# AC servo motor with drive, 750 W

**Who and why**
- Builders of small machines (feeders, indexing tables, belt axes) need one position-controlled axis, bought as a matched motor and drive.
- A mid-priced product; 30,000 sets a year.

**Output**
- 750 W at 3,000 rpm: 2.39 N m rated, 7.16 N m peak.
- A belt may pull 392 N across the shaft at mid-key, with 147 N along it either way. Bearings last 12,000 h at rated speed under both.
- Shaft angle known at power-up, to 17 bits or better.
- Occasional emergency stops from 3,000 rpm with a load of ten times the rotor's inertia.
- No holding brake.

**Fits to the machine**
- 80 mm square flange, four M6 screws on a 90 mm circle, tightened from behind the flange.
- Pilot 70 h7, 3 mm high.
- Shaft 19 h6, 40 mm long, 6 x 6 x 25 key, M5 thread in its end.
- Motor at most 120 mm long behind the flange face; nothing rigid more than 20 mm out from its sides.
- The motor unplugs from the installer's cables at least 250 mm from its body.

**Fits to the cabinet**
- 220 V single-phase supply.
- Drive at most 55 wide, 185 high and 210 mm deep, everything on its front included. It hangs on the back panel.
- 24 V control signals, a serial bus, and a display with keys on the front.

**Mass**
- At most 3.5 kg for the set, without leads.

**Environment**
- Full output with 40 °C air at the motor and 50 °C in the cabinet.
- Motor body protected against dust and splashes (IP54).
- No finger may reach a live or otherwise dangerous part of the drive.

**Design reasoning**

## What the loads ask

Power fixes the torque: 2.39 N m x 314 rad/s = 750 W. The belt sets the bearings. It pulls 24.5 mm in front of the flange face. The bearing centres lie 9 and 74.5 mm behind that face, so the front one carries 392 x 99 / 65.5 = 593 N and the rear one 200 N.

In the drive, heat decides. At 4.5 A the transistors lose 3 x (0.9 V x 4.05 A + 0.075 ohm x 4.5² A²) = 15.5 W by conduction. Switching and the rectifier add about 15 W. I design for 33 W.

## Torque from an 80 mm square

The mounting screws need a tool from behind, so all four corners of the body are notched. Each notch is an arc of 5.8 mm radius round the screw's axis, which passes an M6 head on an 11 mm washer. That leaves a 75 mm bore for the stator.

A one-piece stator would save joints, but its slots open only about 2.4 mm at the bore and a winding needle must pass there. Each slot has 75 mm² and must hold 156 wires of 0.56 mm, 38 mm² of copper. Half full is more than a needle can usually lay. So the stator is twelve separate teeth, wound loose with 78 turns each, then closed into a ring by tongue and groove. A ring board joins the coils.

The rotor has ten poles in two rows of magnets, 3 mm thick at the crown. The rows stand 3° apart, half a cogging period. The running gap is 0.5 mm. With about 0.05 V s of flux linkage, 4.5 A gives 1.5 x 5 x 0.05 x 6.4 = 2.4 N m. Peak torque takes 14.4 A; allowing for saturation I expect 7.3 N m. The power module is rated 18 A, with 40 A peaks, against 20.4 A at the crest. Copper loss is 3 x 4.5² x 0.64 = 39 W cold, so epoxy potting carries heat from the end turns to the housing.

## Housing and ends

A die-cast housing could include one end. But 1° of draft over 73 mm takes 1.3 mm a side, and the wall behind each notch is only 1.7 mm. An extrusion needs no draft, so the housing is 6063, sawn, bored and anodised. The flange and rear shield are short and full of steps, so they are A380 die castings with turned seats. Four M4 x 80 bolts clamp the three together.

The stator is shrunk in with 0.09 mm of interference. Aluminium outgrows steel by 0.0008 mm per kelvin on 75 mm, so a rise of about 110 K frees it. A set screw in a groove of the stator's back, and the potting, then hold it. At peak torque the screw would see about 195 N.

## Shaft and bearings

A 6004 in front is held between a shoulder and a circlip, so the output end keeps its place as the motor warms. A 6002 floats behind under a 50 N wave washer. An outward pull goes through the shaft's collar to the flange. An inward push of 147 N, less the washer's 50 N, rests on the front ring's press fit. At 0.01 mm of interference that holds over 1 kN; k5 may leave only 0.002 mm, which pressing on can smooth away, so its lower limit must rise.

In the worst case the front bearing sees 0.56 x 593 + 1.8 x 197 = 687 N. With 9.4 kN of capacity it lasts about 14,000 h at 3,000 rpm.

## Reading the angle

An optical disc needs careful centring and clean air. A magnet on the shaft's end, under a 21-bit sensor chip, is less sensitive to both and is absolute within a turn. A brass hub keeps the magnet 1.5 mm from the steel shaft and 2 mm below the board. The price is heat: I estimate 85 to 109 °C at the board, so its parts must be 125 °C grades.

## A heat sink that is also the chassis

The tall parts, capacitors of 20 mm and a supply of 21.5 mm, need depth. The power module is only 5.4 mm thick. So the heat sink steps. In front, its side plate stands 26.5 mm from the power board. Behind, its base comes within 8.2 mm, and the space gained outside takes fins 17.5 mm deep. One A380 casting forms plate, base, fins, mounting foot, board posts and earth boss.

Still air is not enough. Fins and plates give about 0.06 m²; at 8 W/m²K, 33 W raise them by 69 K, to 119 °C in the hot cabinet. Fins grown to the full 55 mm width would still reach about 106 °C. The drive trips at 95 °C.

A fan at the end of the fins would have to be under 17.5 mm wide. So a 50 x 50 x 10 fan is let into the side of the fins. It blows at the base across a 6 mm space, and the air leaves up and down the channels. It sits above the module, which keeps its full fins. I estimate 84 to 87 °C at the thermistor in 50 °C air.

## Boards, braking and the front

The power board carries the rectifier, link capacitors and module. The control board stands 8 mm away on spacers, with a polycarbonate barrier between them.

A rotor of about 1.3 kg cm² with ten times its inertia attached holds ½ x 0.00143 x 314² = 71 J. Charging the 1,080 µF link from 310 to 400 V absorbs only 35 J. A chopper, not drawn yet, and a 50 ohm resistor on the side plate take the rest.

Case and front panel are PC-ABS V0 mouldings that snap on; one screw also holds the case. At 30,000 a year, moulds and dies pay for themselves. The fan's and the thermistor's sockets differ in pitch, so their plugs cannot be swapped.

## Leads that leave the motor

The plugs must lie at least 250 mm from the motor, which rules out sockets in its body. So two leads, of 8 and 6.5 mm, leave through PA6-GF30 outlets and end in plugs. Inside each outlet a hexagonal crimp lies between ribs, so pull and twist stop there. The earth core ends on the housing under the power outlet.

## Building and servicing

The stator goes into the warm housing. The power lead is soldered and the winding potted while both ends are open. Bearing and circlip go into the flange, the rotor is pressed home, and the lip seal follows from the front, so it can be changed there later. Housing, shield, encoder and cover follow.

The drive builds up on the heat sink from the left; fan and guard go on from the right. The case slides on from the front. A blade through two slots in the side plate frees the panel's arms on that side.

## Check against the brief

- **Torque and power:** to be tested; 2.4 and 7.3 N m estimated, with almost no margin; a shortfall calls for a longer stack.
- **Supply and control signals:** to be tested on the boards; the terminals, sockets, display and keys are in place.
- **Shaft loads and life:** met by calculation for fatigue, about 14,000 h against 12,000; grease life at the motor's heat and the front journal's lower limit are to be worked out.
- **Angle:** to be tested after calibration; the sensor chip, which is not drawn, gives out 21 bits.
- **Emergency stop:** to be tested once the chopper is drawn and a two-channel stop input added. No holding brake is fitted.
- **Flange, pilot, shaft, screw access:** met but for one length: 80 mm square, 90 mm circle, pilot 70 x 3, key 6 x 6 x 25, M5, washers 0.3 mm clear. The shaft stands out 40 mm, but is 19 mm thick over only 36; the buyer has yet to accept that.
- **Motor size:** met, 106 of 120 mm long, outlets 14.8 of 20 mm out.
- **Leads:** met, roughly 300 mm or more against 250.
- **Drive size and mounting:** met, 48.2 x 165 x 188 mm over labels and levers, within 55 x 185 x 210, hung on two M4 screws.
- **Mass:** met by estimate, 3.1 of 3.5 kg.
- **Air temperatures:** to be tested, motor and drive.
- **IP54:** to be tested.
- **Finger safety:** missed until the bare heat sink has a touch cover; at 84 to 87 °C it would burn a finger. The openings are to be tested: guard slots are 3 mm wide, case vents 1.6 mm at most.
- **Price level:** not costed; to be done before release.

These weak spots stay open. The fan needs about 13 mm of free space on the drive's right, so a row of drives is spaced wider than the drives themselves; the buyer must agree. The fan has no speed signal; a stall shows only as a thermal trip until a three-wire fan and a three-way socket are fitted. Frequent braking heats the same casting as the module, so its limit must be worked out. The foot's screws lie about 57 mm behind the step and need a short or angled key, another question for the buyer. There is no safe-stop connector, so an emergency stop also needs the machine's mains contactor. With that open the link, which braking charges to 400 V, still holds ½ x 0.00108 x 400² = 86 J, enough to set the axis moving again, so the enable input must drop too once the axis has braked; a gate then blocks the power module without the controller's help. That single gate is no proven safe stop: a two-channel input must be added.

design.py (build123d, millimetres) builds the pieces and their assembly, and ends with product, the parts list, where each made piece names the folder of its shop programs. Its other words: bodies: what moves as one, the first standing still; joins: how the copies of a body hold; joints: a tree, each at 0 in the pose drawn; loose: taken away before the rest moves; cables: drawn only; order: each copy with the way it comes from, and how far; show: about six seconds of the product at work; stands: false if it is held, hung or bolted down; mounted: what a wall, door or bench holds; yearly: how many are made in a year; spec: the ratings, loads, sizes and flows of such a product; drives: what moves each axis; tools: tool points with their payload. Part 1 of 4:

FILE: design.py
"""AC servo set: a 750 W motor with an 80 mm flange, and its 220 V book-style drive."""
import math

from build123d import *


YEARLY = 30000

# ---- Motor. Z runs from the flange's face to the rear, X toward the outlets, Y up.
FRAME = 80
FLANGE_T, FLANGE_CORNER = 8, 5
BOLT_CIRCLE, BOLT_HOLE = 90, 6.6  # 80 frame: four M6 on a 90 circle
PILOT_D, PILOT_H = 70, 3  # 80 frame: pilot 70 h7
ARC_R, ARC_W, ARC_SPAN, ARC_DEPTH = 27, 6, 102, 4  # three recesses in the pilot's face
CAST_DRAFT, CORE_DRAFT, MOULD_DRAFT = 1.5, 4, 0.6
SHUT_OFF = 3  # the lean of edges along which a mould's halves shut on each other
LOBE_X, LOBE_R, NOTCH_R = 26, 2.5, 5.8  # half of a flat, its corner, and the root of the corner notch, which clears an M6 head on its 11 washer
REBATE_X, REBATE_DEPTH = 22, 0.6  # a shallow step along both edges of each flat
HOUSING_END, HOUSING_BORE = 81, 75
REAR_BORE, BORE_RELIEF = 74, (0.45, 0.5, 1.1)  # a shoulder for the stator, and the undercut before it: depth, floor and ramp
LOBE_SCREW = (21, 35)  # tie bolts pass one lobe of each flat, cover screws the other
TIE_PORT, M3_CLEAR, TAPPING_PILOT = 4.3, 3.4, 1.75
TIE_TAP, COVER_TAP, ENCODER_TAP = (5.6, 6.7), (8, 9.5), (5.3, 6.3)  # depth of the thread and of its core hole
SPIGOT_PLAY, SPIGOT_H, SPIGOT_INSIDE = 0.04, 4, 67
FRONT_ORING, REAR_ORING, COVER_ORING = (72.5, 1.5, 2), (71.5, 1.5, 2), (62, 2, 2.7)  # bore, cord, and the width of the groove
ORING_LAND, ORING_SQUEEZE = 0.8, 0.2
SEAL_OD, SEAL_W, SEAL_Z = 32, 5, -2.5  # goes in from the front, after the rotor is pressed home
FRONT_BEARING, FRONT_BEARING_Z = (20, 27, 42, 12, 6.35), 3  # 6004: bore, inner ring, outside, width, ball
REAR_BEARING, REAR_BEARING_Z = (15, 20.4, 32, 9, 4.76), 70  # 6002
CLIP_GROOVE, CLIP_SLOT, CLIP_T = 44.5, 1.85, 1.75  # DIN 472 42 x 1.75
FRONT_HUB_D, FRONT_HUB_END, FLANGE_FLOOR, SHOULDER_D = 48, 18.5, 3.5, 36
WAVE_OD, WAVE_ID, WAVE_T, WAVE_ROOM, WAVE_PRESS = 31.6, 26.4, 0.4, 1.6, 0.15  # drawn a little into both its seats
SHIELD_END = 83.5
REAR_HUB_D, REAR_HUB_Z, SHIELD_HOLE = 38, 69.5, 20
COVER_BORE, COVER_PLAY, COVER_PILOT_H, COVER_PILOT_INSIDE = 65.3, 0.3, 4.8, 58  # the shield centres the cover and seals in it
ENCODER_POST_R, ENCODER_POST_D, ENCODER_Z, ENCODER_BOARD_D = 18, 5.5, 92, 46
BOARD_T = 1.6
SIGNAL_SOCKET, SIGNAL_WIRES, SIGNAL_X = (8.2, 4.2, 4, 0.5), (4, 1.25, 0.9), 15  # 1.25 pitch: length, width, height, wall; ways, pitch, wire

SHAFT_D, SHAFT_OUT, SHAFT_TAP, CENTRE_D = 19, 40, 12, 6.4  # 80 frame: 19 h6 x 40, M5 in its end
KEY_W, KEY_L, KEY_DEPTH, KEY_Z = 6, 25, 3.5, -24.5  # DIN 6885 A 6 x 6 x 25
COLLAR_D, CORE_SEAT_D, REAR_COLLAR_D = 25, 22.06, 19
STUB_D, STUB_Z, SHAFT_END = 7.97, 80, 86
JOURNAL_OVER = 0.01  # k5
CAP_WALL, CAP_END, CAP_MOUTH, CAP_GRIP, CAP_EDGE = 0.9, 41, 3.5, 18.8, 1

SHEET, SHEETS, STACK_Z = 0.5, 82, 24.5
STACK = SHEET * SHEETS
STACK_END = STACK_Z + STACK
TEETH, POLES = 12, 10
STATOR_D, STATOR_BORE = 75.09, 46  # shrunk in; when the hot housing lets go, the stator's screw, the shoulder and the potting hold it
TOOTH_W, TIP_W, TIP_BACK, SLOT_FLOOR = 7, 9.6, 24.2, 33.2
JOINT_R, JOINT_W, JOINT_H = 36, 1.6, 0.7  # tongue and groove between two teeth
PEG_X, PEG_D, PEG_L, BACK_GROOVE_X, BACK_GROOVE_W, STATOR_SCREW_Z = 34.2, 1.5, 2, 36, 3.1, 62.5
LINER_T, LINER_CUFF, LINER_LIP, LINER_FLAP, LINER_PLAY = 0.25, 1.5, 6.2, 8.5, 0.03
CHEEK_T, INNER_H, END_H, SADDLE_H, PIN_BOSS_H = 1, 5, 6.6, 2.2, 4.6
PIN_AT, PIN_D, PIN_HOLE, PIN_L, PIN_DEPTH = (34.6, 4.6), 1, 0.96, 7.5, 3
WIRE_D, TURNS = 0.56, 78  # 0.64 ohm a coil and a phase; with warm magnets 2.4 N m at 4.5 A and 7.3 N m at 14.4 A
POTTING_HUB_Z, POTTING_FRONT, POTTING_END = 19, 17.2, 75.6
RING_OD, RING_ID, RING_Z = 73, 47, STACK_END + END_H
PHASE_PADS = [(25.5, -6), (26.2, 0), (25.5, 6)]  # U, V, W
CORE_D, CORE_BORE, NIB_H, NIB_PLAY, PLATE_D, PLATE_T = 38.6, 22, 0.5, 0.3, 44.4, 2.5
DOWEL_R, DOWEL_D, DOWEL_L = 15, 3, 40  # half the skew off a pole's axis, so that the second pack, turned over, stands at the whole skew
DOWEL_GRIP, DOWEL_WALL, DOWEL_SLIT = 0.07, 0.6, 0.4  # spring pins, 3.4 across when free, drawn a little into their punched holes
MAGNET_T, MAGNET_EDGE, MAGNET_SPAN, MAGNET_SKEW, WRAP_T = 3, 1.5, 33, 3, 0.2
HUB_D, HUB_L, HUB_BORE, HUB_SEAT, HUB_VENT, SENSE_D, SENSE_T = 12, 10, 8, 6.5, 4, 6, 2.5

GASKET_T, GASKET_GAP = 1, 0.8  # thickness free and squeezed
FOAM_T = 1.2  # between two mouldings, whose faces stray more than rubber would follow
POWER_COLLAR, ENCODER_COLLAR, COLLAR_PLAY = 5.4, 4.2, 0.2  # the screws clamp through these, past the rubber
COVER_END, COVER_STEP, COVER_WALL, STEP_X = 106, 99, 1.3, 16.5
SKIRT_X, SKIRT_Y, SKIRT_L, SKIRT_PLAY = 17, 31, 2.3, 0.15  # the cover reaches forward round the tie bolts' lobes
# An outlet: length along the motor, width, height, wall, ear, and the slope of its sides.
POWER_OUTLET, POWER_OUTLET_Z, POWER_SCREWS = (21, 28, 14, 1.6, 3, 3), 68.5, [(1, 11), (1, -11)]
ENCODER_OUTLET, ENCODER_OUTLET_Z, ENCODER_SCREWS = (20, 21, 12, 1.5, 2, 3), 95.3, [(-5.5, 7.3), (5.5, -7.3)]
COVER_FILLET, OUTLET_FILLET = COVER_WALL / 2, 0.7  # inside, where the walls meet the roof
POWER_LEAD, ENCODER_LEAD, GROMMET_WALL, ENCODER_MOUTH_X = 8, 6.5, 0.9, 3.5
GROMMET_GRIP, GROMMET_LIP, GROMMET_RIM = 0.15, 0.8, 0.5
CRIMP_WALL, CRIMP_L, CRIMP_RIB, CRIMP_PLAY = 1.25, 2.5, 1.2, 0.1  # a hexagon crimp lies between two cheeks and two pairs of ribs
POWER_RECESS, ENCODER_RECESS, ENCODER_HOLE = 6.6, 5.2, 2.5
POWER_WINDOW, POWER_WINDOW_Z, BUSH_WALL, BUSH_L = (11, 4.2), 74.9, 0.8, 3
EARTH_Z, LUG_TURN, LUG_T = 68.8, 125, 0.8  # the earth core ends on the housing, under the power outlet
ENCODER_WINDOW, PILOT_DEPTH = (9.4, 5.4), 7.3  # the signal plug passes the window
SEAT_POCKET, SEAT_POCKET_AT = (9, 4, 5.8), (-2.5, 6.2)  # two pockets thin the wall behind the outlet
PLUG_PITCH, PLUG_BODY, PLUG_NOSE, PLUG_LIP, LATCH_H = 4.14, 15, 10, 0.5, 2.4  # mini universal plug housings
SHELL_H, SHELL_NECK, SHELL_W, SHELL_L = 17.4, 13.8, 18.6, 22
POWER_PLUG_AT, POWER_PLUG_TURN = (19.2, -89), 53
ENCODER_PLUG_AT, ENCODER_PLUG_TURN = (-89.7, -137.6), -55

# ---- Drive. x runs from the left side, y from the front, z from the floor.
DRIVE_AT = (82.3, -7, 0)
WIDTH, DEPTH, HEIGHT = 48, 158, 165
PANEL_T, SIDE_WALL, TOP_WALL = 2.2, 2, 2.4
CASE_FILLET = SIDE_WALL / 2  # inside, between the side and the top and bottom
NARROW_X, NARROW_Y, RIM_Y = 27, 94.5, 58  # the case gives way to the heat sink behind NARROW_Y, and to its rim behind RIM_Y
VENT_W = 1.6
SIDE_VENT_Y, SIDE_VENT_PITCH = 92.5, 6.1
SIDE_VENTS = [[(24, 64), (67, 82.5), (85.5, 101.5), (104.5, 142)], [(24, 45.5), (48.5, 82.5), (85.5, 118.5), (121.5, 142)]]
TOP_VENT_W, TOP_VENT_PITCH, REAR_VENT_X, FRONT_VENT_X = 1.5, 5.2, 5.3, 31.7
REAR_VENTS = [[(96, 112), (115.5, 122.5), (126, 134), (137, 152)], [(96, 104), (108, 123), (126.5, 141), (144.5, 152)],
              [(96, 111), (114.5, 122), (125.5, 133), (136.5, 152)], [(96, 103.5), (107, 121.5), (125, 140), (143.5, 152)]]
FRONT_VENTS = [[(19.5, 39.5), (43.5, 53), (56.5, 65.5), (69, 88.5)], [(19.5, 29.5), (33, 53), (56.5, 75.5), (79, 88.5)],
               [(19.5, 39.5), (43.5, 53), (56.5, 65.5), (69, 88.5)]]
TAB_Z, TAB_W, TAB_L, SLIT = (23.5, 141.5), 17, 9.5, 1.2
BARB, BARB_L, SNAP_PLAY = 0.6, 1.4, 0.25
TONGUE_X, TONGUE_SIZE, TONGUE_R, TONGUE_PLAY = (4.7, 42.8), (5, 1.4, 2.5), 0.6, 0.15
LOCATOR_X, LOCATOR_W = 10, 10
ARM_Z, ARM_W, ARM_T, ARM_BARB, RIDGE_Y, RIDGE_H = (30, 120), 16, 1.4, 0.8, 11, 0.95
RELEASE_Y, RELEASE_SIZE = 13, (2.4, 6)  # a blade through these slots in the heat sink frees the front panel's arms
CASE_SCREW = (40.5, 55.5)
WINDOW_AT, WINDOW_W, WINDOW_H, WINDOW_T = (23, 153.5), 31, 20, 1
WINDOW_GATE_Z, GATE_RELIEF = 146.3, 3  # the window is gated on its back, and a hole in its seat takes the stub
KEY_X, KEY_PITCH, KEY_ROW, KEY_D, KEY_TRAVEL = 12.5, 6.4, 150, 2.5, 0.25
KEYS = [KEY_X + k * KEY_PITCH for k in range(4)]
GROOVE_Z, FLUTE_X, FLUTE_PITCH, FLUTES = 139.3, 30.5, 2, 8
LAMP_AT = (7, 50.7)
LABEL_Y, LABEL_W, LABEL_T, RATING_LABEL, WARNING_LABEL = 44, 51, 0.2, (107, 142), (24, 96)

BASE_X, BASE_T, PLATE_X, STEP_T, FOOT_T, FOOT_X = 27.2, 3.3, 45.5, 2.7, 2.8, 46
FIN_Y, FIN_PITCH, FINS, FIN_ROOT, FIN_END, FIN_DRAFT = 104, 7, 7, 2.7, 11, 2.3
FAN_AT, FAN_W, FAN_T, FAN_CORNER = (FIN_Y + FINS // 2 * FIN_PITCH, 88), 50, 10, 4  # let into the fins above the power module, it blows at the base, then up and down between them
FAN_PITCH, FAN_HOLE, FAN_BORE, FAN_HUB, FAN_STRUTS, FAN_STRUT = 40, 4.3, 47.2, 25, 3, (3.8, 2)  # 50 fan frame: four holes on a 40 square
FAN_BLADES, BLADE_SIZE, BLADE_LEAN, FAN_GAP = 7, (10, 0.8), 35, 0.6
FAN_STUB, FAN_PLAY, FAN_PEG, FAN_PEG_H = 3.5, 0.3, 3.8, 11.3  # what is left of the fins under the fan, and two pegs that locate it and its guard
GUARD_T, GUARD_Y, GUARD_CORNER = 1.5, (-27.2, 29.5), 2  # the guard spans the fins' bay, so that no air turns back beside the fan
GUARD_HOLE, GUARD_PEG_HOLE, COUNTERSINK_D = 4.5, 4, 6.72  # ISO 10642 M3
GUARD_RINGS, GUARD_SLOT, GUARD_SPOKES, GUARD_WEB = (13, 17.5, 22), 3, 4, 2.5
FAN_X = WIDTH - GUARD_T - FAN_T
MOUNT_X, MOUNT_EDGE, MOUNT_HOLE = 40, 5, 4.5  # two M4 screws into the cabinet; the lower hole is an open slot that stands on a started screw
PAD_X, POST_D, POST_TAP, PAD_TAP = 26.6, 6, (7.3, 8.3), (5.5, 6.5)
POWER_X, SPACER = 17.4, 8
POWER_TOP, CONTROL_TOP = POWER_X + BOARD_T, POWER_X - SPACER
SPACERS = [(26, 84), (26, 138), (102, 70), (102, 138)]
POWER_SCREWS_AT, EARTH_POST = [(146, 9), (146, 156)], (18, 9)
EARTH_BUSH = (5, 7, 3.2, 1)  # shank, flange, bore, flange's height; its screw clamps metal on metal
BOARD_POSTS = [*SPACERS, *POWER_SCREWS_AT, EARTH_POST]
MODULE_AT, MODULE_HOLES, MODULE_SIZE = (125, 40), 38, (22, 44.4, 5.4)
MODULE_LEGS, MODULE_POWER_PINS = 12.6, [20.5, 15.8, 11.1, 6.4, -0.1, -6.6, -11.3, -16, -20.7]  # SDIP-25L
MODULE_GATE_PINS = [20.75, 18.4, 14.8, 12.45, 10.1, 6.5, 4.15, 0.55, -1.8, -4.15, -7.75, -10.1, -13.7, -16.05, -18.4, -20.75]
BRIDGE_AT, BRIDGE_SIZE, BRIDGE_LEGS, BRIDGE_PINS = (118, 90), (19, 22, 3.5), 12.5, [(k - 1.5) * 5.08 for k in range(4)]
SINK_SCREWS = [(MODULE_AT[0], MODULE_AT[1] - MODULE_HOLES / 2), (MODULE_AT[0], MODULE_AT[1] + MODULE_HOLES / 2), BRIDGE_AT]
PROBE_AT, PROBE_SEAT, PROBE_BARREL = (146, 40), (7, 7), (3.6, 7)  # a thermistor beside the power module trips the drive at 95 C
PROBE_PLUG_AT, PROBE_SOCKET, PROBE_WIRES = (143, 130), (5.9, 4.5, 6, 0.5), (2, 2, 1.2)
FAN_PLUG_AT, FAN_SOCKET, FAN_WIRES = (143, 142), (4.25, 3.2, 4.2, 0.4), (2, 1.25, 0.9)
FAN_WINDOW_AT, FAN_WINDOW, BUSH_LIP = (150.8, FAN_PLUG_AT[1]), (9, 5.2), 0.6  # the fan's plug passes the bush in this window of the base
PAD_SCREWS = [*SINK_SCREWS, PROBE_AT]
RESISTOR_AT, RESISTOR_SIZE, RESISTOR_HOLES, RESISTOR_X = (54, 152), (52, 15, 7), 60, 43
RESISTOR_SCREWS = [(RESISTOR_AT[0] + side * RESISTOR_HOLES / 2, RESISTOR_AT[1]) for side in (-1, 1)]
CAPACITORS, CAPACITOR_D, CAPACITOR_H = [(y, z) for y in (37.5, 73.5) for z in (27, 63)], 35, 20  # 1.7 A of ripple each, and 4.5 free over the longest can
RELAY_AT, RELAY_SIZE = (84.8, 99.1), (10.3, 20.3, 15.8)
GATE_SUPPLY_AT, GATE_SUPPLY_SIZE = (64.1, 105.4), (7.5, 22, 12.5)
LOGIC_SUPPLY_AT, LOGIC_SUPPLY_SIZE = (43.75, 117.25), (25.4, 45.7, 21.5)
LOGIC_SUPPLY_PINS = [(1.5, -19.25), (12.25, -19.25), (12.25, 19.25), (4.25, 19.25)]
BRAKE_PLUG_AT, BRAKE_SOCKET, BRAKE_WIRES = (15.3, 40.7), (11.8, 7, 9, 0.8), (2, 7.92, 1.8)
LINK_AT, LINK_WAYS, LINK_PITCH, LINK_PIN = (94, 124), 10, 2, 0.5
POWER_OUTLINE = [(3, 7.4), (12.4, 7.4), (12.4, 4), (151, 4), (151, 161), (60, 161), (60, 143), (21, 143), (21, 65), (3, 65)]
CONTROL_OUTLINE = [(2.8, 65), (107, 65), (107, 161.5), (11, 161.5), (11, 137), (2.8, 137)]
DISPLAY_Y, DISPLAY_BOX, DISPLAY_SCREWS, BOSS_DEPTH = 6.5, (3, 139, 43, 162), [(5.9, 150), (40.1, 150)], 5.4
DIGITS_Z, DIGITS_SIZE, DISPLAY_LINK = 158, (28, 7, 4), (CONTROL_TOP + 1.2, 144)
DSUB_Z, DSUB_SCREWS, DSUB_X, DSUB_PEGS_Y = 107.5, 47.04, CONTROL_TOP + 6.3, 14  # D-sub shell size B
SOCKET_AT, SOCKET_W, SOCKET_H = (17.5, 71.3), 15, 8.6  # latching six-way encoder socket, its shell earthed; a plug 12 thick clears the terminals
RJ45_Y, RJ45_SIZE, RJ45_PITCH, USB_Y, USB_SLOT, PORT_TOP = 38.5, (32.6, 15.8, 13.3), 15.75, 80, (5, 12.5), 162.3  # 8P8C jacks and a USB mini-B socket
USB_WELL = (9, 13.5, 1.5)  # the wall is moulded thinner round the slot, so that a plug goes home
TERMINAL_PITCH, TERMINAL_TOP, TERMINAL_WAYS = 5.08, 61, 11  # L, N, -, P, D, C, blank, U, V, W, PE
TERMINAL_X, HEADER_FRONT, HEADER_H, PLUG_FRONT, LEVER_X = POWER_X - 3.8, -4, 8.6, -21, 19.2
EARTH_FRONT, EARTH_BOSS, EARTH_SCREW = -14, (7.7, 5), (6, 6.7)  # the boss stands clear of the case's floor and of the panel's way
EARTH_ARM_X, EARTH_ARM_Y, EARTH_ARM_Z, EARTH_DRAFT = 9, (1.9, 11), (2.95, 6.4), 1.2  # an arm of the heat sink carries the boss
M3_WASHER, M4_WASHER = (6, 3.2, 0.4), (8, 4.3, 0.5)  # DIN 6798 A

LOW = (Align.CENTER, Align.CENTER, Align.MIN)
HIGH = (Align.CENTER, Align.CENTER, Align.MAX)


def tan(degrees):
    return math.tan(math.radians(degrees))


def turned(point, degrees):
    """A point (x, y, and perhaps a corner radius) turned about the origin."""
    c, s = math.cos(math.radians(degrees)), math.sin(math.radians(degrees))
    return (point[0] * c - point[1] * s, point[0] * s + point[1] * c, *point[2:])


def half_slot(x, inset):
    """The middle of the slot beside the tooth on +X, less an inset."""
    return x * tan(180 / TEETH) - inset / math.cos(math.pi / TEETH)


def fourfold(points):
    return [turned(p, 90 * k) for k in range(4) for p in points]


TIE_BOLTS = fourfold([LOBE_SCREW])
COVER_SCREWS = fourfold([LOBE_SCREW[::-1]])
ENCODER_POSTS = [turned((ENCODER_POST_R, 0), 60 + 120 * k) for k in range(3)]
FLAT_SCREWS = [*[(y, POWER_OUTLET_Z - x) for x, y in POWER_SCREWS], (0, EARTH_Z), (0, STATOR_SCREW_Z)]
FAN_HOLES = fourfold([(FAN_PITCH / 2, FAN_PITCH / 2)])
FAN_SCREWS, FAN_PEGS = FAN_HOLES[::2], FAN_HOLES[1::2]
DOWELS = [turned((side * DOWEL_R, 0), MAGNET_SKEW / 2) for side in (-1, 1)]
PINS = [turned((PIN_AT[0], side * PIN_AT[1]), 360 / TEETH * k) for k in range(TEETH) for side in (-1, 1)]


def outline(corners, plane=Plane.XY):
    """A face from corners (x, y), or (x, y, radius) where they are round."""
    points = [c[:2] for c in corners]
    clockwise = sum(a[0] * b[1] - a[1] * b[0] for a, b in zip(points, points[1:] + points[:1])) < 0
    with BuildSketch(plane) as sketch:
        Polygon(*(points[::-1] if clockwise else points), align=None)
        for x, y, radius in (c for c in corners if len(c) > 2):
            fillet(sketch.vertices().sort_by_distance((x, y, 0))[0], radius)
    return sketch.sketch


def drafted(corners, plane, height, degrees):
    """An outline drawn out from a plane, its sides leaning in by the draft."""
    foot = outline(corners).face()
    top = Face(foot.outer_wire().offset_2d(-abs(height) * tan(degrees), kind=Kind.INTERSECTION))
    return Solid.make_loft([plane * foot.outer_wire(), plane.offset(height) * top.outer_wire()], ruled=True)


def level(z):
    return Plane.XY.offset(z)


def across(x):
    """The drive's section at x, drawn in y and z."""
    return Plane.YZ.offset(x)


def facing(y):
    """The drive's section at y, drawn in x and z; it looks to the front."""
    return Plane.XZ.offset(-y)


def tapped(d, core, thread, depth):
    """A blind tapped hole from z = 0 downward: the thread, the core hole under it and the drill's point."""
    with BuildPart() as hole:
        revolve(outline([(0, 0), (d / 2, 0), (d / 2, -thread), (core / 2, -thread), (core / 2, -depth), (0, -depth - core / 2 * tan(20))], Plane.XZ), Axis.Z)
    return hole.part


def ring(outer, inner, height):
    with BuildPart() as part:
        with BuildSketch():
            Circle(outer / 2)
            Circle(inner / 2, mode=Mode.SUBTRACT)
        extrude(amount=height)
    return part.part


def block(x0, x1, y0, y1, z0, z1):
    return Solid.make_box(x1 - x0, y1 - y0, z1 - z0, Plane((x0, y0, z0)))


def body_corners(inset=0.0):
    """The motor's section: a square with notched corners."""
    flat, lobe = FRAME / 2 - inset, LOBE_X - inset
    return fourfold([(flat, lobe, LOBE_R - inset), (lobe, lobe, NOTCH_R + inset), (lobe, flat, LOBE_R - inset)])


def housing_corners():
    flat, step = FRAME / 2 - REBATE_DEPTH, REBATE_X + REBATE_DEPTH
    edge = [(FRAME / 2, REBATE_X), (flat, step), (flat, LOBE_X, LOBE_R)]
    return fourfold([*edge, (LOBE_X, LOBE_X, NOTCH_R), *[(y, x, *r) for x, y, *r in edge[::-1]]])


def shield_corners():
    """The motor's section, cut back round the tie bolts for the cover's skirts."""
    flat, back = FRAME / 2, COVER_WALL + SKIRT_PLAY
    start, end = SKIRT_X - SKIRT_PLAY, SKIRT_Y - SKIRT_PLAY
    return fourfold([(flat, LOBE_X, LOBE_R), (LOBE_X, LOBE_X, end - LOBE_X - 0.3), (LOBE_X, end), (LOBE_X - back, end), (LOBE_X - back, flat - back, LOBE_R - back), (start, flat - back), (start, flat)])


def spigot_profile(bore, play, height, o_ring, shoulder, way):
    """From a shoulder to a spigot's nose: the O-ring's groove and the lead-in."""
    _, cord, width = o_ring
    r, root = (bore - play) / 2, bore / 2 - (1 - ORING_SQUEEZE) * cord
    steps = [(r, 0), (r, ORING_LAND), (root, ORING_LAND), (root, ORING_LAND + width), (r, ORING_LAND + width), (r, height - 0.4), (r - 0.4, height)]
    return [(radius, shoulder + way * z) for radius, z in steps]


FRONT_SPIGOT = spigot_profile(HOUSING_BORE, SPIGOT_PLAY, SPIGOT_H, FRONT_ORING, FLANGE_T, 1)
REAR_SPIGOT = spigot_profile(REAR_BORE, SPIGOT_PLAY, SPIGOT_H, REAR_ORING, HOUSING_END, -1)
COVER_SPIGOT = spigot_profile(COVER_BORE, COVER_PLAY, COVER_PILOT_H, COVER_ORING, SHIELD_END, 1)


# ---- The motor's made pieces

def flange_bore():
    """Seal seat, bearing seat and circlip groove, from the front. With the seal out, a sleeve backs the bearing's inner ring while the rotor is pressed in."""
    seal, seat, clip = SEAL_OD / 2, FRONT_BEARING[2] / 2, FRONT_BEARING_Z + FRONT_BEARING[3]
    return [(seal + 0.4, -PILOT_H), (seal, SEAL_Z), (seal, SEAL_Z + SEAL_W), (SHOULDER_D / 2 - 0.5, SEAL_Z + SEAL_W), (SHOULDER_D / 2, FRONT_BEARING_Z),
            (seat, FRONT_BEARING_Z), (seat, clip), (CLIP_GROOVE / 2, clip), (CLIP_GROOVE / 2, clip + CLIP_SLOT), (seat, clip + CLIP_SLOT),
            (seat, FRONT_HUB_END - 0.5), (seat + 0.5, FRONT_HUB_END)]


def flange_pocket():
    """The cored ring between hub and spigot, from the hub's end outward."""
    nose = FLANGE_T + SPIGOT_H
    return [(FRONT_HUB_D / 2, FRONT_HUB_END), (FRONT_HUB_D / 2 + (FRONT_HUB_END - FLANGE_FLOOR) * tan(CORE_DRAFT), FLANGE_FLOOR, 1.5),
            (SPIGOT_INSIDE / 2 - (nose - FLANGE_FLOOR) * tan(CORE_DRAFT), FLANGE_FLOOR, 1.5), (SPIGOT_INSIDE / 2, nose)]


def arc_recess():
    floor, lean = ARC_DEPTH - PILOT_H, (ARC_DEPTH + 1) * tan(CORE_DRAFT + 2)
    with BuildPart() as recess:
        for z, inset in ((-PILOT_H - 1, 0), (floor, lean)):
            with BuildSketch(level(z)) as arc:
                Circle(ARC_R + ARC_W / 2 - inset)
                Circle(ARC_R - ARC_W / 2 + inset, mode=Mode.SUBTRACT)
                Polygon((inset, 0), turned((FRAME, 0), -ARC_SPAN / 2 + inset), (2 * FRAME, 0), turned((FRAME, 0), ARC_SPAN / 2 - inset), align=None, mode=Mode.INTERSECT)
                fillet(arc.vertices(), 1)
        loft(ruled=True)
        fillet(recess.faces().sort_by(Axis.Z)[-1].edges(), 0.6)
    return recess.part


def make_flange():
    with BuildPart() as flange:
        with BuildSketch(level(FLANGE_T)):
            RectangleRounded(FRAME, FRAME, FLANGE_CORNER)
        extrude(amount=-FLANGE_T, taper=CAST_DRAFT)
        with Locations((0, 0, FLANGE_T / 2)):
            Cylinder(SPIGOT_INSIDE / 2 + 1, FLANGE_T, mode=Mode.SUBTRACT)
        pilot = [(PILOT_D / 2, 0), (PILOT_D / 2, 0.5 - PILOT_H), (PILOT_D / 2 - 0.5, -PILOT_H)]
        revolve(outline(flange_bore() + flange_pocket() + FRONT_SPIGOT[::-1] + pilot, Plane.XZ), Axis.Z)
        with PolarLocations(0, 3, 60):
            add(arc_recess(), mode=Mode.SUBTRACT)
        with PolarLocations(BOLT_CIRCLE / 2, 4, 45):
            Hole(BOLT_HOLE / 2)
        with Locations(*[(x, y, FLANGE_T) for x, y in TIE_BOLTS]):
            add(tapped(4, 3.3, *TIE_TAP), mode=Mode.SUBTRACT)
    return flange.part


def housing_bore():
    """From the front: the stator's seat, its shoulder and the shield's seat, with a lead-in for each O-ring."""
    r, rear, (depth, floor, ramp) = HOUSING_BORE / 2, REAR_BORE / 2, BORE_RELIEF
    relief = [(r, STACK_END - floor - ramp), (r + depth, STACK_END - floor), (r + depth, STACK_END)]
    return [(r + 0.4, FLANGE_T), (r, FLANGE_T + 0.7), *relief, (rear, STACK_END), (rear, HOUSING_END - 0.7), (rear + 0.4, HOUSING_END)]


def make_housing():
    with BuildPart() as housing:
        extrude(outline(housing_corners(), level(FLANGE_T)), HOUSING_END - FLANGE_T)
        revolve(outline([(0, FLANGE_T), *housing_bore(), (0, HOUSING_END)], Plane.XZ), Axis.Z, mode=Mode.SUBTRACT)
        with Locations(*TIE_BOLTS):
            Hole(TIE_PORT / 2, 2 * HOUSING_END)
        with Locations(*[(x, y, HOUSING_END) for x, y in COVER_SCREWS]):
            add(tapped(3, 2.5, *COVER_TAP), mode=Mode.SUBTRACT)
        with BuildSketch(across(FRAME / 2)):  # the power cores' window, and the screws of the outlet, the earth lug and the stator
            with Locations((0, POWER_WINDOW_Z)):
                SlotOverall(*POWER_WINDOW)
            with Locations(*FLAT_SCREWS):
                Circle(1.5)
        extrude(amount=-10, mode=Mode.SUBTRACT)
    return housing.part


def shield_bore():
    seat, floor = REAR_BEARING[2] / 2, REAR_BEARING_Z + REAR_BEARING[3] + WAVE_ROOM
    return [(SHIELD_HOLE / 2, SHIELD_END), (SHIELD_HOLE / 2, floor), (seat, floor), (seat, REAR_HUB_Z + 0.5), (seat + 0.5, REAR_HUB_Z)]


def shield_pocket():
    return [(REAR_HUB_D / 2, REAR_HUB_Z), (REAR_HUB_D / 2 + (HOUSING_END - REAR_HUB_Z) * tan(CORE_DRAFT), HOUSING_END, 1.5),
            (SPIGOT_INSIDE / 2 - SPIGOT_H * tan(CORE_DRAFT + 2), HOUSING_END, 1.5), (SPIGOT_INSIDE / 2, HOUSING_END - SPIGOT_H)]


def cover_pilot_inside():
    return [(COVER_PILOT_INSIDE / 2 + COVER_PILOT_H * tan(CORE_DRAFT), SHIELD_END + COVER_PILOT_H), (COVER_PILOT_INSIDE / 2, SHIELD_END)]


def encoder_posts():
    with BuildPart() as posts:
        with Locations(*[(x, y, SHIELD_END) for x, y in ENCODER_POSTS]):
            Cone(ENCODER_POST_D / 2 + (ENCODER_Z - SHIELD_END) * tan(2), ENCODER_POST_D / 2, ENCODER_Z - SHIELD_END, align=LOW)
    return posts.part


def make_rear_shield():
    with BuildPart() as shield:
        add(drafted(shield_corners(), level(HOUSING_END), SHIELD_END - HOUSING_END, 2))
        with Locations((0, 0, HOUSING_END)):
            Cylinder(SPIGOT_INSIDE / 2 + 1, SHIELD_END - HOUSING_END, align=LOW, mode=Mode.SUBTRACT)
        revolve(outline(shield_bore() + shield_pocket() + REAR_SPIGOT[::-1] + [(REAR_SPIGOT[0][0], SHIELD_END)] + COVER_SPIGOT + cover_pilot_inside(), Plane.XZ), Axis.Z)
        add(encoder_posts())
        with Locations(*TIE_BOLTS):
            Hole(TIE_PORT / 2, 2 * SHIELD_END)
        with Locations(*COVER_SCREWS):
            Hole(M3_CLEAR / 2, 2 * SHIELD_END)
        with Locations(*[(x, y, ENCODER_Z) for x, y in ENCODER_POSTS]):
            add(tapped(2.5, 2.05, *ENCODER_TAP), mode=Mode.SUBTRACT)
    return shield.part


def shaft_steps():
    """From the output end: each diameter, and where it ends."""
    return [(SHAFT_D, -PILOT_H - 1), (FRONT_BEARING[0] + JOURNAL_OVER, FRONT_BEARING_Z + FRONT_BEARING[3]), (COLLAR_D, STACK_Z - PLATE_T), (CORE_SEAT_D, STACK_END + PLATE_T + 0.5),
            (REAR_COLLAR_D, REAR_BEARING_Z), (REAR_BEARING[0] + JOURNAL_OVER, STUB_Z), (STUB_D, SHAFT_END)]


def shaft_profile():
    """The steps with a lead-in on every outside corner."""
    points, start, steps, edge = [], -SHAFT_OUT, shaft_steps(), 0.5
    for k, (d, end) in enumerate(steps):
        rises, falls = k == 0 or d > steps[k - 1][0], k == len(steps) - 1 or d > steps[k + 1][0]
        shoulder = [(d / 2 - edge, start)] if k == 0 or d - steps[k - 1][0] > 3 * edge else []
        points += [*shoulder, (d / 2, start + edge)] if rises else [(d / 2, start)]
        points += [(d / 2, end - edge), (d / 2 - edge, end)] if falls else [(d / 2, end)]
        start = end
    return points


def make_shaft():
    with BuildPart() as shaft:
        revolve(outline([(0, -SHAFT_OUT), *shaft_profile(), (0, SHAFT_END)], Plane.XZ), Axis.Z)
        with BuildSketch(Plane.XZ.offset(SHAFT_D / 2 - KEY_DEPTH)):
            with Locations((0, KEY_Z)):
                SlotOverall(KEY_L, KEY_W, rotation=90)
        extrude(amount=KEY_W, mode=Mode.SUBTRACT)
        with Locations(Location((0, 0, -SHAFT_OUT), (180, 0, 0))):
            add(tapped(5, 4.2, SHAFT_TAP, SHAFT_TAP + 3), mode=Mode.SUBTRACT)
        with Locations((0, 0, -SHAFT_OUT)):
            Cone(CENTRE_D / 2, 0, CENTRE_D / 2 / tan(30), align=LOW, mode=Mode.SUBTRACT)  # centre hole
    return shaft.part


def tooth_corners():
    """One tooth on +X with its share of the yoke: a tongue on one flank, a groove in the other."""
    def flank(side):
        joint = [(SLOT_FLOOR / math.cos(math.pi / TEETH), 0), (JOINT_R - JOINT_W / 2, 0), (JOINT_R, JOINT_H), (JOINT_R + JOINT_W / 2, 0), (STATOR_D, 0)]
        tip = [(0, TIP_W / 2), (TIP_BACK, TIP_W / 2, 0.3), (TIP_BACK, TOOTH_W / 2, 0.4), (SLOT_FLOOR, TOOTH_W / 2, 0.4)]
        return [(x, side * y, *r) for x, y, *r in tip] + [turned(p, side * 180 / TEETH) for p in joint]
    return flank(-1) + flank(1)[::-1]


def make_stator_lamination():
    """Each tooth is stacked and wound by itself; twelve of them close into the stator."""
    tooth = outline(tooth_corners())
    with BuildPart() as lamination:
        with BuildSketch():
            Circle(STATOR_D / 2)
            Circle(STATOR_BORE / 2, mode=Mode.SUBTRACT)
            add(tooth, mode=Mode.INTERSECT)
            with Locations((BACK_GROOVE_X, 0)):
                Rectangle(BACK_GROOVE_W, BACK_GROOVE_W, align=(Align.MIN, Align.CENTER), mode=Mode.SUBTRACT)
            with Locations((PEG_X, 0)):
                Circle(PEG_D / 2, mode=Mode.SUBTRACT)
        extrude(amount=SHEET)
    return lamination.part


def liner_corners(inset):
    """A face of the slot liner: behind the tooth's tip, along its flank and the slot's floor, and back over the coil."""
    x0, x1, y0, radius = TIP_BACK + inset, SLOT_FLOOR - inset, TOOTH_W / 2 + inset, 2 * LINER_T - inset
    flap = turned((SLOT_FLOOR / math.cos(math.pi / TEETH) - LINER_FLAP, -LINER_PLAY - inset), 180 / TEETH)
    return [(x0, LINER_LIP), (x0, y0, radius), (x1, y0, radius), (x1, half_slot(x1, LINER_PLAY + inset), radius), flap]


def make_slot_liner():
    """One piece from end to end of the stack, with a cuff beyond each; its flap parts the coil from the next."""
    with BuildPart() as liner:
        extrude(outline(liner_corners(0) + liner_corners(LINER_T)[::-1]), STACK / 2 + LINER_CUFF, both=True)
    return liner.part


def rotor_nib():
    """Stands between two magnets, on +X."""
    half = (360 / POLES - MAGNET_SPAN) / 2 - NIB_PLAY
    return [turned((CORE_D / 2 + rise, 0), side * half) for rise, side in ((-0.5, -1), (NIB_H, -1), (NIB_H, 1), (-0.5, 1))]


def make_rotor_lamination():
    nib = outline(rotor_nib())
    with BuildPart() as lamination:
        with BuildSketch():
            Circle(CORE_D / 2)
            with PolarLocations(0, POLES, 180 / POLES):
                add(nib)
            Circle(CORE_BORE / 2, mode=Mode.SUBTRACT)
            with Locations(*DOWELS):
                Circle(DOWEL_D / 2, mode=Mode.SUBTRACT)
        extrude(amount=SHEET)
    return lamination.part


def make_insulator():
    """Caps a tooth's end at z = 0, between the liners' cuffs: a saddle for the coil, a cheek on each side of it, and a peg."""
    x0, x1, y0 = TIP_BACK - LINER_PLAY, SLOT_FLOOR + LINER_PLAY, TOOTH_W / 2 - LINER_PLAY
    inner, outer, back = half_slot(x0 - CHEEK_T, 0.3), half_slot(x1, 0.3), PEG_X + PEG_D / 2 + 0.3
    with BuildPart() as insulator:
        extrude(outline([(x0 - CHEEK_T, -inner), (x0, -inner), (x0, inner), (x0 - CHEEK_T, inner)]), INNER_H, taper=1)
        extrude(outline([(x1, -outer), (x1 + CHEEK_T, -outer), (x1 + CHEEK_T, outer), (x1, outer)]), PIN_BOSS_H, taper=1)
        extrude(outline([(x1, -2.5), (back, -2.5), (back, 2.5), (x1, 2.5)]), END_H, taper=1)
        extrude(outline([(-y0, 0), (y0, 0), (y0 - 0.05, SADDLE_H, 0.7), (0.05 - y0, SADDLE_H, 0.7)], across(x0 - 0.5)), x1 - x0 + 1)
        with Locations((PIN_AT[0], -PIN_AT[1]), PIN_AT):
            Cone(1.3, 1.2, PIN_BOSS_H, align=LOW)
        with Locations(*[(PIN_AT[0], side * PIN_AT[1], PIN_BOSS_H) for side in (-1, 1)]):
            Cylinder(PIN_HOLE / 2, PIN_DEPTH, align=HIGH, mode=Mode.SUBTRACT)
        with Locations((PEG_X, 0)):
            Cone(PEG_D / 2 - 0.1, PEG_D / 2, PEG_L, align=HIGH)
    return insulator.part


def make_balance_plate():
    with BuildPart() as plate:
        revolve(outline([(CORE_BORE / 2, 0), (PLATE_D / 2, 0), (PLATE_D / 2, PLATE_T - 0.3), (PLATE_D / 2 - 0.3, PLATE_T), (CORE_BORE / 2 + 0.3, PLATE_T), (CORE_BORE / 2, PLATE_T - 0.3)], Plane.XZ), Axis.Z)
    return plate.part


def make_encoder_hub():
    pocket = SENSE_D / 2 + 0.05
    with BuildPart() as hub:
        revolve(outline([(HUB_BORE / 2 + 0.3, 0), (HUB_D / 2 - 0.3, 0), (HUB_D / 2, 0.3), (HUB_D / 2, HUB_L), (pocket, HUB_L), (pocket, HUB_L - SENSE_T),
                         (HUB_VENT / 2, HUB_L - SENSE_T), (HUB_VENT / 2, HUB_SEAT), (HUB_BORE / 2, HUB_SEAT), (HUB_BORE / 2, 0.3)], Plane.XZ), Axis.Z)
    return hub.part


def cap_body(wall):
    """The cap's outside, or with no wall its inside: round the shaft, with a bulge over the key."""
    depth, lean = CAP_END - CAP_MOUTH - CAP_WALL + wall, 0.5
    grow = wall + (CAP_END - CAP_MOUTH - CAP_WALL) * tan(lean)
    with BuildPart() as body:
        with BuildSketch(level(-CAP_MOUTH)):
            Circle(CAP_GRIP / 2 + grow)
            with Locations((0, -SHAFT_D / 2)):
                RectangleRounded(KEY_W + 0.2 + 2 * grow, 2 * (KEY_W - KEY_DEPTH + 0.1 + grow), 0.5 + wall)
        extrude(amount=-depth, taper=lean)
        if wall:
            fillet(body.faces().sort_by(Axis.Z)[0].edges(), CAP_EDGE)
    return body.part


def make_shaft_cap():
    with BuildPart() as cap:
        add(cap_body(CAP_WALL))
        add(cap_body(0), mode=Mode.SUBTRACT)
    return cap.part


def cover_room():
    """A round room, sealed on the shield's pilot, and the pockets between its wall and the outer one."""
    depth, bore, boss = COVER_END - COVER_WALL - SHIELD_END, COVER_BORE / 2, M3_CLEAR / 2 + COVER_WALL + 0.2
    lean, wall, (y, x) = depth * tan(MOULD_DRAFT), bore + COVER_WALL + 0.2, LOBE_SCREW
    screw = [(FRAME, y - boss), (x - boss, y - boss, boss - 0.5), (x - boss, LOBE_X + 2), (FRAME, LOBE_X + 2)]
    step = [(FRAME, STEP_X - COVER_WALL), (FRAME / 4, STEP_X - COVER_WALL), (FRAME / 4, LOBE_X + 2 + COVER_WALL), (FRAME, LOBE_X + 2 + COVER_WALL)]
    seat = [(FRAME, -ENCODER_OUTLET[1] / 2), (FRAME / 4, -ENCODER_OUTLET[1] / 2), (FRAME / 4, ENCODER_OUTLET[1] / 2), (FRAME, ENCODER_OUTLET[1] / 2)]
    with BuildPart() as room:
        add(drafted(body_corners(COVER_WALL), level(SHIELD_END), depth, MOULD_DRAFT))
        with Locations((0, 0, SHIELD_END)):
            Cone(wall, wall + lean, depth, align=LOW, mode=Mode.SUBTRACT)
        for corners, foot in [(seat, SHIELD_END)] + [([turned(p, 90 * k) for p in shape], z) for shape, z in ((screw, SHIELD_END), (step, COVER_STEP - COVER_WALL)) for k in range(4)]:
            add(drafted(corners, level(COVER_END), foot - COVER_END, MOULD_DRAFT), mode=Mode.SUBTRACT)
        top = SHIELD_END + COVER_PILOT_H
        revolve(outline([(0, SHIELD_END), (bore + 0.5, SHIELD_END), (bore + 0.05, SHIELD_END + ORING_LAND), (bore - 0.05, top), (bore - 2 * lean, SHIELD_END + depth), (0, SHIELD_END + depth)], Plane.XZ), Axis.Z)
        fillet([edge for roof in room.faces().group_by(Axis.Z)[-1] for edge in roof.edges()], COVER_FILLET)
    return room.part


def seat_cores():
    """The encoder outlet's window and pilot holes, and two pockets that thin the wall there."""
    with BuildPart() as cores:
        with BuildSketch(across(FRAME / 2)):
            with Locations((0, ENCODER_OUTLET_Z)):
                RectangleRounded(*ENCODER_WINDOW, 1)
        extrude(amount=(COVER_BORE - FRAME) / 2 - 1, taper=MOULD_DRAFT)
        with BuildSketch(across(FRAME / 2)):
            with Locations(*[(side * SEAT_POCKET_AT[0], ENCODER_OUTLET_Z + side * SEAT_POCKET_AT[1]) for side in (-1, 1)]):
                RectangleRounded(*SEAT_POCKET[:2], 1)
        extrude(amount=-SEAT_POCKET[2], taper=1)
        with BuildSketch(across(FRAME / 2)):
            with Locations(*[(y, ENCODER_OUTLET_Z - x) for x, y in ENCODER_SCREWS]):
                Circle(TAPPING_PILOT / 2)
        extrude(amount=-PILOT_DEPTH)
    return cores.part


def make_encoder_cover():
    flat = FRAME / 2
    skirt = [(SKIRT_X, flat), (LOBE_X, flat, LOBE_R), (LOBE_X, SKIRT_Y + 1), (LOBE_X - COVER_WALL, SKIRT_Y + 1), (LOBE_X - COVER_WALL, flat - COVER_WALL, LOBE_R - COVER_WALL), (SKIRT_X, flat - COVER_WALL)]
    with BuildPart() as cover:
        add(drafted(body_corners(), level(SHIELD_END), COVER_END - SHIELD_END, MOULD_DRAFT))
        fillet(cover.faces().sort_by(Axis.Z)[-1].edges(), 1)
        inner = LOBE_SCREW[1] - 4.5
        step = [(FRAME, STEP_X), (inner, STEP_X, 2), (LOBE_X - 0.5, LOBE_X + 2), (FRAME, LOBE_X + 2)]
        for k in range(4):
            extrude(outline([turned(p, 90 * k) for p in step], level(COVER_END + 0.5)), COVER_STEP - COVER_END - 0.5, taper=1, mode=Mode.SUBTRACT)
            extrude(outline([turned(p, 90 * k) for p in skirt], level(SHIELD_END)), -SKIRT_L)
        length, width = ENCODER_OUTLET[:2]
        add(block(flat - 1, flat, -width / 2, width / 2, SHIELD_END, ENCODER_OUTLET_Z + length / 2))  # the outlet's seat
        add(cover_room(), mode=Mode.SUBTRACT)
        with Locations(*[(x, y, SHIELD_END) for x, y in COVER_SCREWS]):
            Cone(M3_CLEAR / 2 + 0.2, M3_CLEAR / 2, COVER_STEP - SHIELD_END, align=LOW, mode=Mode.SUBTRACT)
        add(seat_cores(), mode=Mode.SUBTRACT)
    return cover.part


def outlet_body(sizes, screws, recess, inset):
    """An outlet's block on z = 0 with a recess over each screw's ear; with its wall as inset, the room inside."""
    length, width, height, wall, ear, slope = sizes
    with BuildPart() as body:
        with BuildSketch():
            RectangleRounded(length - 2 * inset, width - 2 * inset, 2.5 - inset)
        with BuildSketch(level(height - inset)):
            RectangleRounded(length - 2 * inset - 2 * height * tan(1), width - 2 * inset - 2 * height * tan(slope), 2.5 - inset)
        loft(ruled=True)
        if not inset:
            fillet(body.faces().sort_by(Axis.Z)[-1].edges(), 0.8)
        for x, y in screws:
            with BuildSketch(level(height)):
                with Locations((x, y + math.copysign(5, y))):
                    SlotOverall(recess + 2 * inset + 10, recess + 2 * inset, rotation=90)
            extrude(amount=(-1 if inset else ear) - height, taper=1, mode=Mode.SUBTRACT)
        if inset:
            fillet(body.faces().sort_by(Axis.Z)[-1].edges(), OUTLET_FILLET)
    return body.part

def crimp_seat(wall):
    """From an outlet's mouth inward: where the first ribs, the crimp's pocket and the second ribs begin, and where those end."""
    first = wall + GROMMET_LIP + 0.4
    return [first, first + CRIMP_RIB, first + CRIMP_RIB + CRIMP_L + 2 * CRIMP_PLAY, first + 2 * CRIMP_RIB + CRIMP_L + 2 * CRIMP_PLAY]


def u_slot(half, mouth):
    """A slot round a lead that widens toward the outlet's foot."""
    drop, (x, y) = mouth.origin.Z, turned((half, 0), SHUT_OFF)
    foot = x + (y + drop) * tan(SHUT_OFF)
    with BuildSketch() as slot:
        Circle(half)
        Polygon((x, y), (-x, y), (-foot, -drop), (foot, -drop), align=None)
    return slot.sketch


def outlet_room(sizes, screws, recess, mouth, lead):
    """The inside, with the grommet's slot and the crimp's seat. Both are open to the foot, so the outlet goes over a finished lead."""
    height, wall = sizes[2:4]
    free, flat, lip = lead / 2 + 0.1, lead / 2 + CRIMP_WALL + CRIMP_PLAY / 2, lead / 2 + GROMMET_WALL + GROMMET_RIM + 0.25
    first, pocket, second, end = crimp_seat(wall)
    cheek = [(lip, -1), (lip, -first), (free, -first), (free, -pocket), (flat, -pocket), (flat, -second), (free, -second), (free, -end), (flat + wall, -end), (flat + wall, -1)]
    roof = Plane((mouth.origin.X, mouth.origin.Y, height - wall), x_dir=mouth.x_dir, z_dir=(0, 0, -1))
    with BuildPart() as room:
        add(outlet_body(sizes, screws, recess, wall))
        for side in (-1, 1):
            add(drafted([(side * x, y) for x, y in cheek], roof, height - wall, MOULD_DRAFT), mode=Mode.SUBTRACT)
        extrude(mouth * u_slot(lead / 2 + GROMMET_WALL, mouth), first, dir=-mouth.z_dir)
    return room.part


def outlet(sizes, screws, recess, hole, collar, mouth, lead):
    with BuildPart() as hood:
        add(outlet_body(sizes, screws, recess, 0))
        add(outlet_room(sizes, screws, recess, mouth, lead), mode=Mode.SUBTRACT)
        with Locations(*screws):
            Cylinder(hole / 2, sizes[4], align=LOW, mode=Mode.SUBTRACT)
        with Locations(*[(x, y, -GASKET_GAP) for x, y in screws]):
            add(ring(collar, hole, GASKET_GAP))
    return hood.part


POWER_MOUTH = Plane((POWER_OUTLET[0] / 2, 0, 6.4), x_dir=(0, 1, 0), z_dir=(1, 0, 0))
ENCODER_MOUTH = Plane((ENCODER_MOUTH_X, ENCODER_OUTLET[1] / 2, 5.3), x_dir=(-1, 0, 0), z_dir=(0, 1, 0))


def make_power_outlet():
    return outlet(POWER_OUTLET, POWER_SCREWS, POWER_RECESS, M3_CLEAR, POWER_COLLAR, POWER_MOUTH, POWER_LEAD)


def make_encoder_outlet():
    return outlet(ENCODER_OUTLET, ENCODER_SCREWS, ENCODER_RECESS, ENCODER_HOLE, ENCODER_COLLAR, ENCODER_MOUTH, ENCODER_LEAD)


def power_gasket_corners():
    """A rounded rectangle with a notch for each screw's collar."""
    (x, y), half, length, width = POWER_SCREWS[0], (POWER_COLLAR + COLLAR_PLAY) / 2, POWER_OUTLET[0] / 2, POWER_OUTLET[1] / 2
    upper = [(length, width, 2.5), (x + half, width, 0.5), (x + half, y - half, 2.5), (x - half, y - half, 2.5), (x - half, width, 0.5), (-length, width, 2.5)]
    return upper + [(u, -v, r) for u, v, r in upper[::-1]]


def power_gasket_opening():
    """Round the window and the earth lug."""
    rear, front, half = POWER_OUTLET_Z - POWER_WINDOW_Z - POWER_WINDOW[1] / 2, POWER_OUTLET_Z - EARTH_Z + M3_WASHER[0] / 2 + 0.3, POWER_WINDOW[0] / 2
    return [(rear, -half, 2), (front, -half, 3), (front, 3.5, 1.5), (-1.2, 5.5, 1.5), (-4.6, 10, 1), (rear, 10, 1.5)]


def make_power_gasket():
    with BuildPart() as gasket:
        extrude(outline(power_gasket_corners()), GASKET_T)
        extrude(outline(power_gasket_opening()), GASKET_T, mode=Mode.SUBTRACT)
    return gasket.part


def make_encoder_gasket():
    with BuildPart() as gasket:
        with BuildSketch():
            RectangleRounded(*ENCODER_OUTLET[:2], 2.5)
            RectangleRounded(*ENCODER_WINDOW[::-1], 1, mode=Mode.SUBTRACT)
            with Locations(*ENCODER_SCREWS):
                Circle((ENCODER_COLLAR + COLLAR_PLAY) / 2, mode=Mode.SUBTRACT)
        extrude(amount=FOAM_T)
    return gasket.part


def make_ring_board():
    with BuildPart() as board:
        with BuildSketch():
            Circle(RING_OD / 2)
            Circle(RING_ID / 2, mode=Mode.SUBTRACT)
            with Locations(*PINS, *PHASE_PADS):
                Circle(0.6, mode=Mode.SUBTRACT)
        extrude(amount=BOARD_T)
    return board.part


def make_encoder_board():
    with BuildPart() as board:
        with BuildSketch():
            Circle(ENCODER_BOARD_D / 2)
            with Locations(*ENCODER_POSTS):
                Circle(1.35, mode=Mode.SUBTRACT)
        extrude(amount=BOARD_T)
    return board.part


# ---- The drive's made pieces

def ceiling(x):
    """The height of the case's top wall, inside, at x; the bottom wall mirrors it."""
    return HEIGHT - TOP_WALL + (x - SIDE_WALL) * tan(0.52)


def sink_edge(x):
    """The height of the heat sink's bare top edge at x."""
    return HEIGHT - (x - BASE_X) * tan(1.2)


def mirrored(upper):
    """An outline in x and z from its upper half."""
    return upper + [(x, HEIGHT - z, *r) for x, z, *r in upper[::-1]]


FOOT_FRONT = [(SIDE_WALL + 0.1, DEPTH - FOOT_T), (BASE_X, DEPTH - FOOT_T - 0.9), (BASE_X + BASE_T, DEPTH - FOOT_T - 0.9), (FOOT_X, DEPTH - FOOT_T - 0.2)]
STEP_FRONT = [(BASE_X, NARROW_Y + 0.9), (PLATE_X, NARROW_Y + 0.2)]
PLATE_EDGE, EARTH_NOTCH = ceiling(PLATE_X) - 0.15, (EARTH_ARM_Y[0] + (PLATE_X - EARTH_ARM_X) * tan(SHUT_OFF), 11.5)
PLATE_OUTLINE = [*mirrored([(PANEL_T, PLATE_EDGE), (RIM_Y + 0.2, PLATE_EDGE), (RIM_Y + 0.2, sink_edge(PLATE_X)), (NARROW_Y + 2, sink_edge(PLATE_X))])[:-1],
                 (EARTH_NOTCH[0], HEIGHT - PLATE_EDGE), EARTH_NOTCH, (PANEL_T, EARTH_NOTCH[1])]


def sink_pads():
    """Seats of the power module, the bridge and the thermistor: middle, and size in y and z."""
    return [(MODULE_AT, (MODULE_SIZE[0] - 3, MODULE_SIZE[1] + 2)), (BRIDGE_AT, (BRIDGE_SIZE[0] - 2, BRIDGE_SIZE[1] + 2)), (PROBE_AT, PROBE_SEAT)]


def earth_arm():
    """From the side plate across the drive's floor, then forward under the terminals to the boss for the earth screw."""
    (front, rear), (low, high), (x, z), root = EARTH_ARM_Y, EARTH_ARM_Z, EARTH_SCREW, across(EARTH_ARM_X)
    grow = (PLATE_X - EARTH_ARM_X) * tan(EARTH_DRAFT)
    boss = [(EARTH_FRONT, low), (EARTH_FRONT + EARTH_BOSS[1], low), (EARTH_FRONT + EARTH_BOSS[1], 2 * z - low, 1.5), (EARTH_FRONT, 2 * z - low)]
    with BuildPart() as arm:
        add(outline([(front, low), (rear, low), (rear, high), (front, high)], root))
        add(outline([(EARTH_NOTCH[0], low - grow), (rear + grow, low - grow), (rear + grow, high + grow), (EARTH_NOTCH[0], high + grow)], across(PLATE_X)))
        loft(ruled=True)
        add(drafted([(EARTH_FRONT, low), (front + 1, low), (front + 1, high), (EARTH_FRONT, high)], root, POWER_X - EARTH_ARM_X, 2))
        for side in (-1, 1):
            add(drafted(boss, root, x + side * EARTH_BOSS[0] / 2 - EARTH_ARM_X, 1))
    return arm.part


def fan_notch():
    """The room for the fan in the fins, in x and z"""
    (y, z), floor, half = FAN_AT, BASE_X + BASE_T + FAN_STUB, FAN_W / 2 + FAN_PLAY
    mouth = half + (WIDTH - floor) * tan(FIN_DRAFT)
    return outline([(WIDTH, z - mouth), (WIDTH, z + mouth), (floor, z + half, 1.5), (floor, z - half, 1.5)], facing(y))
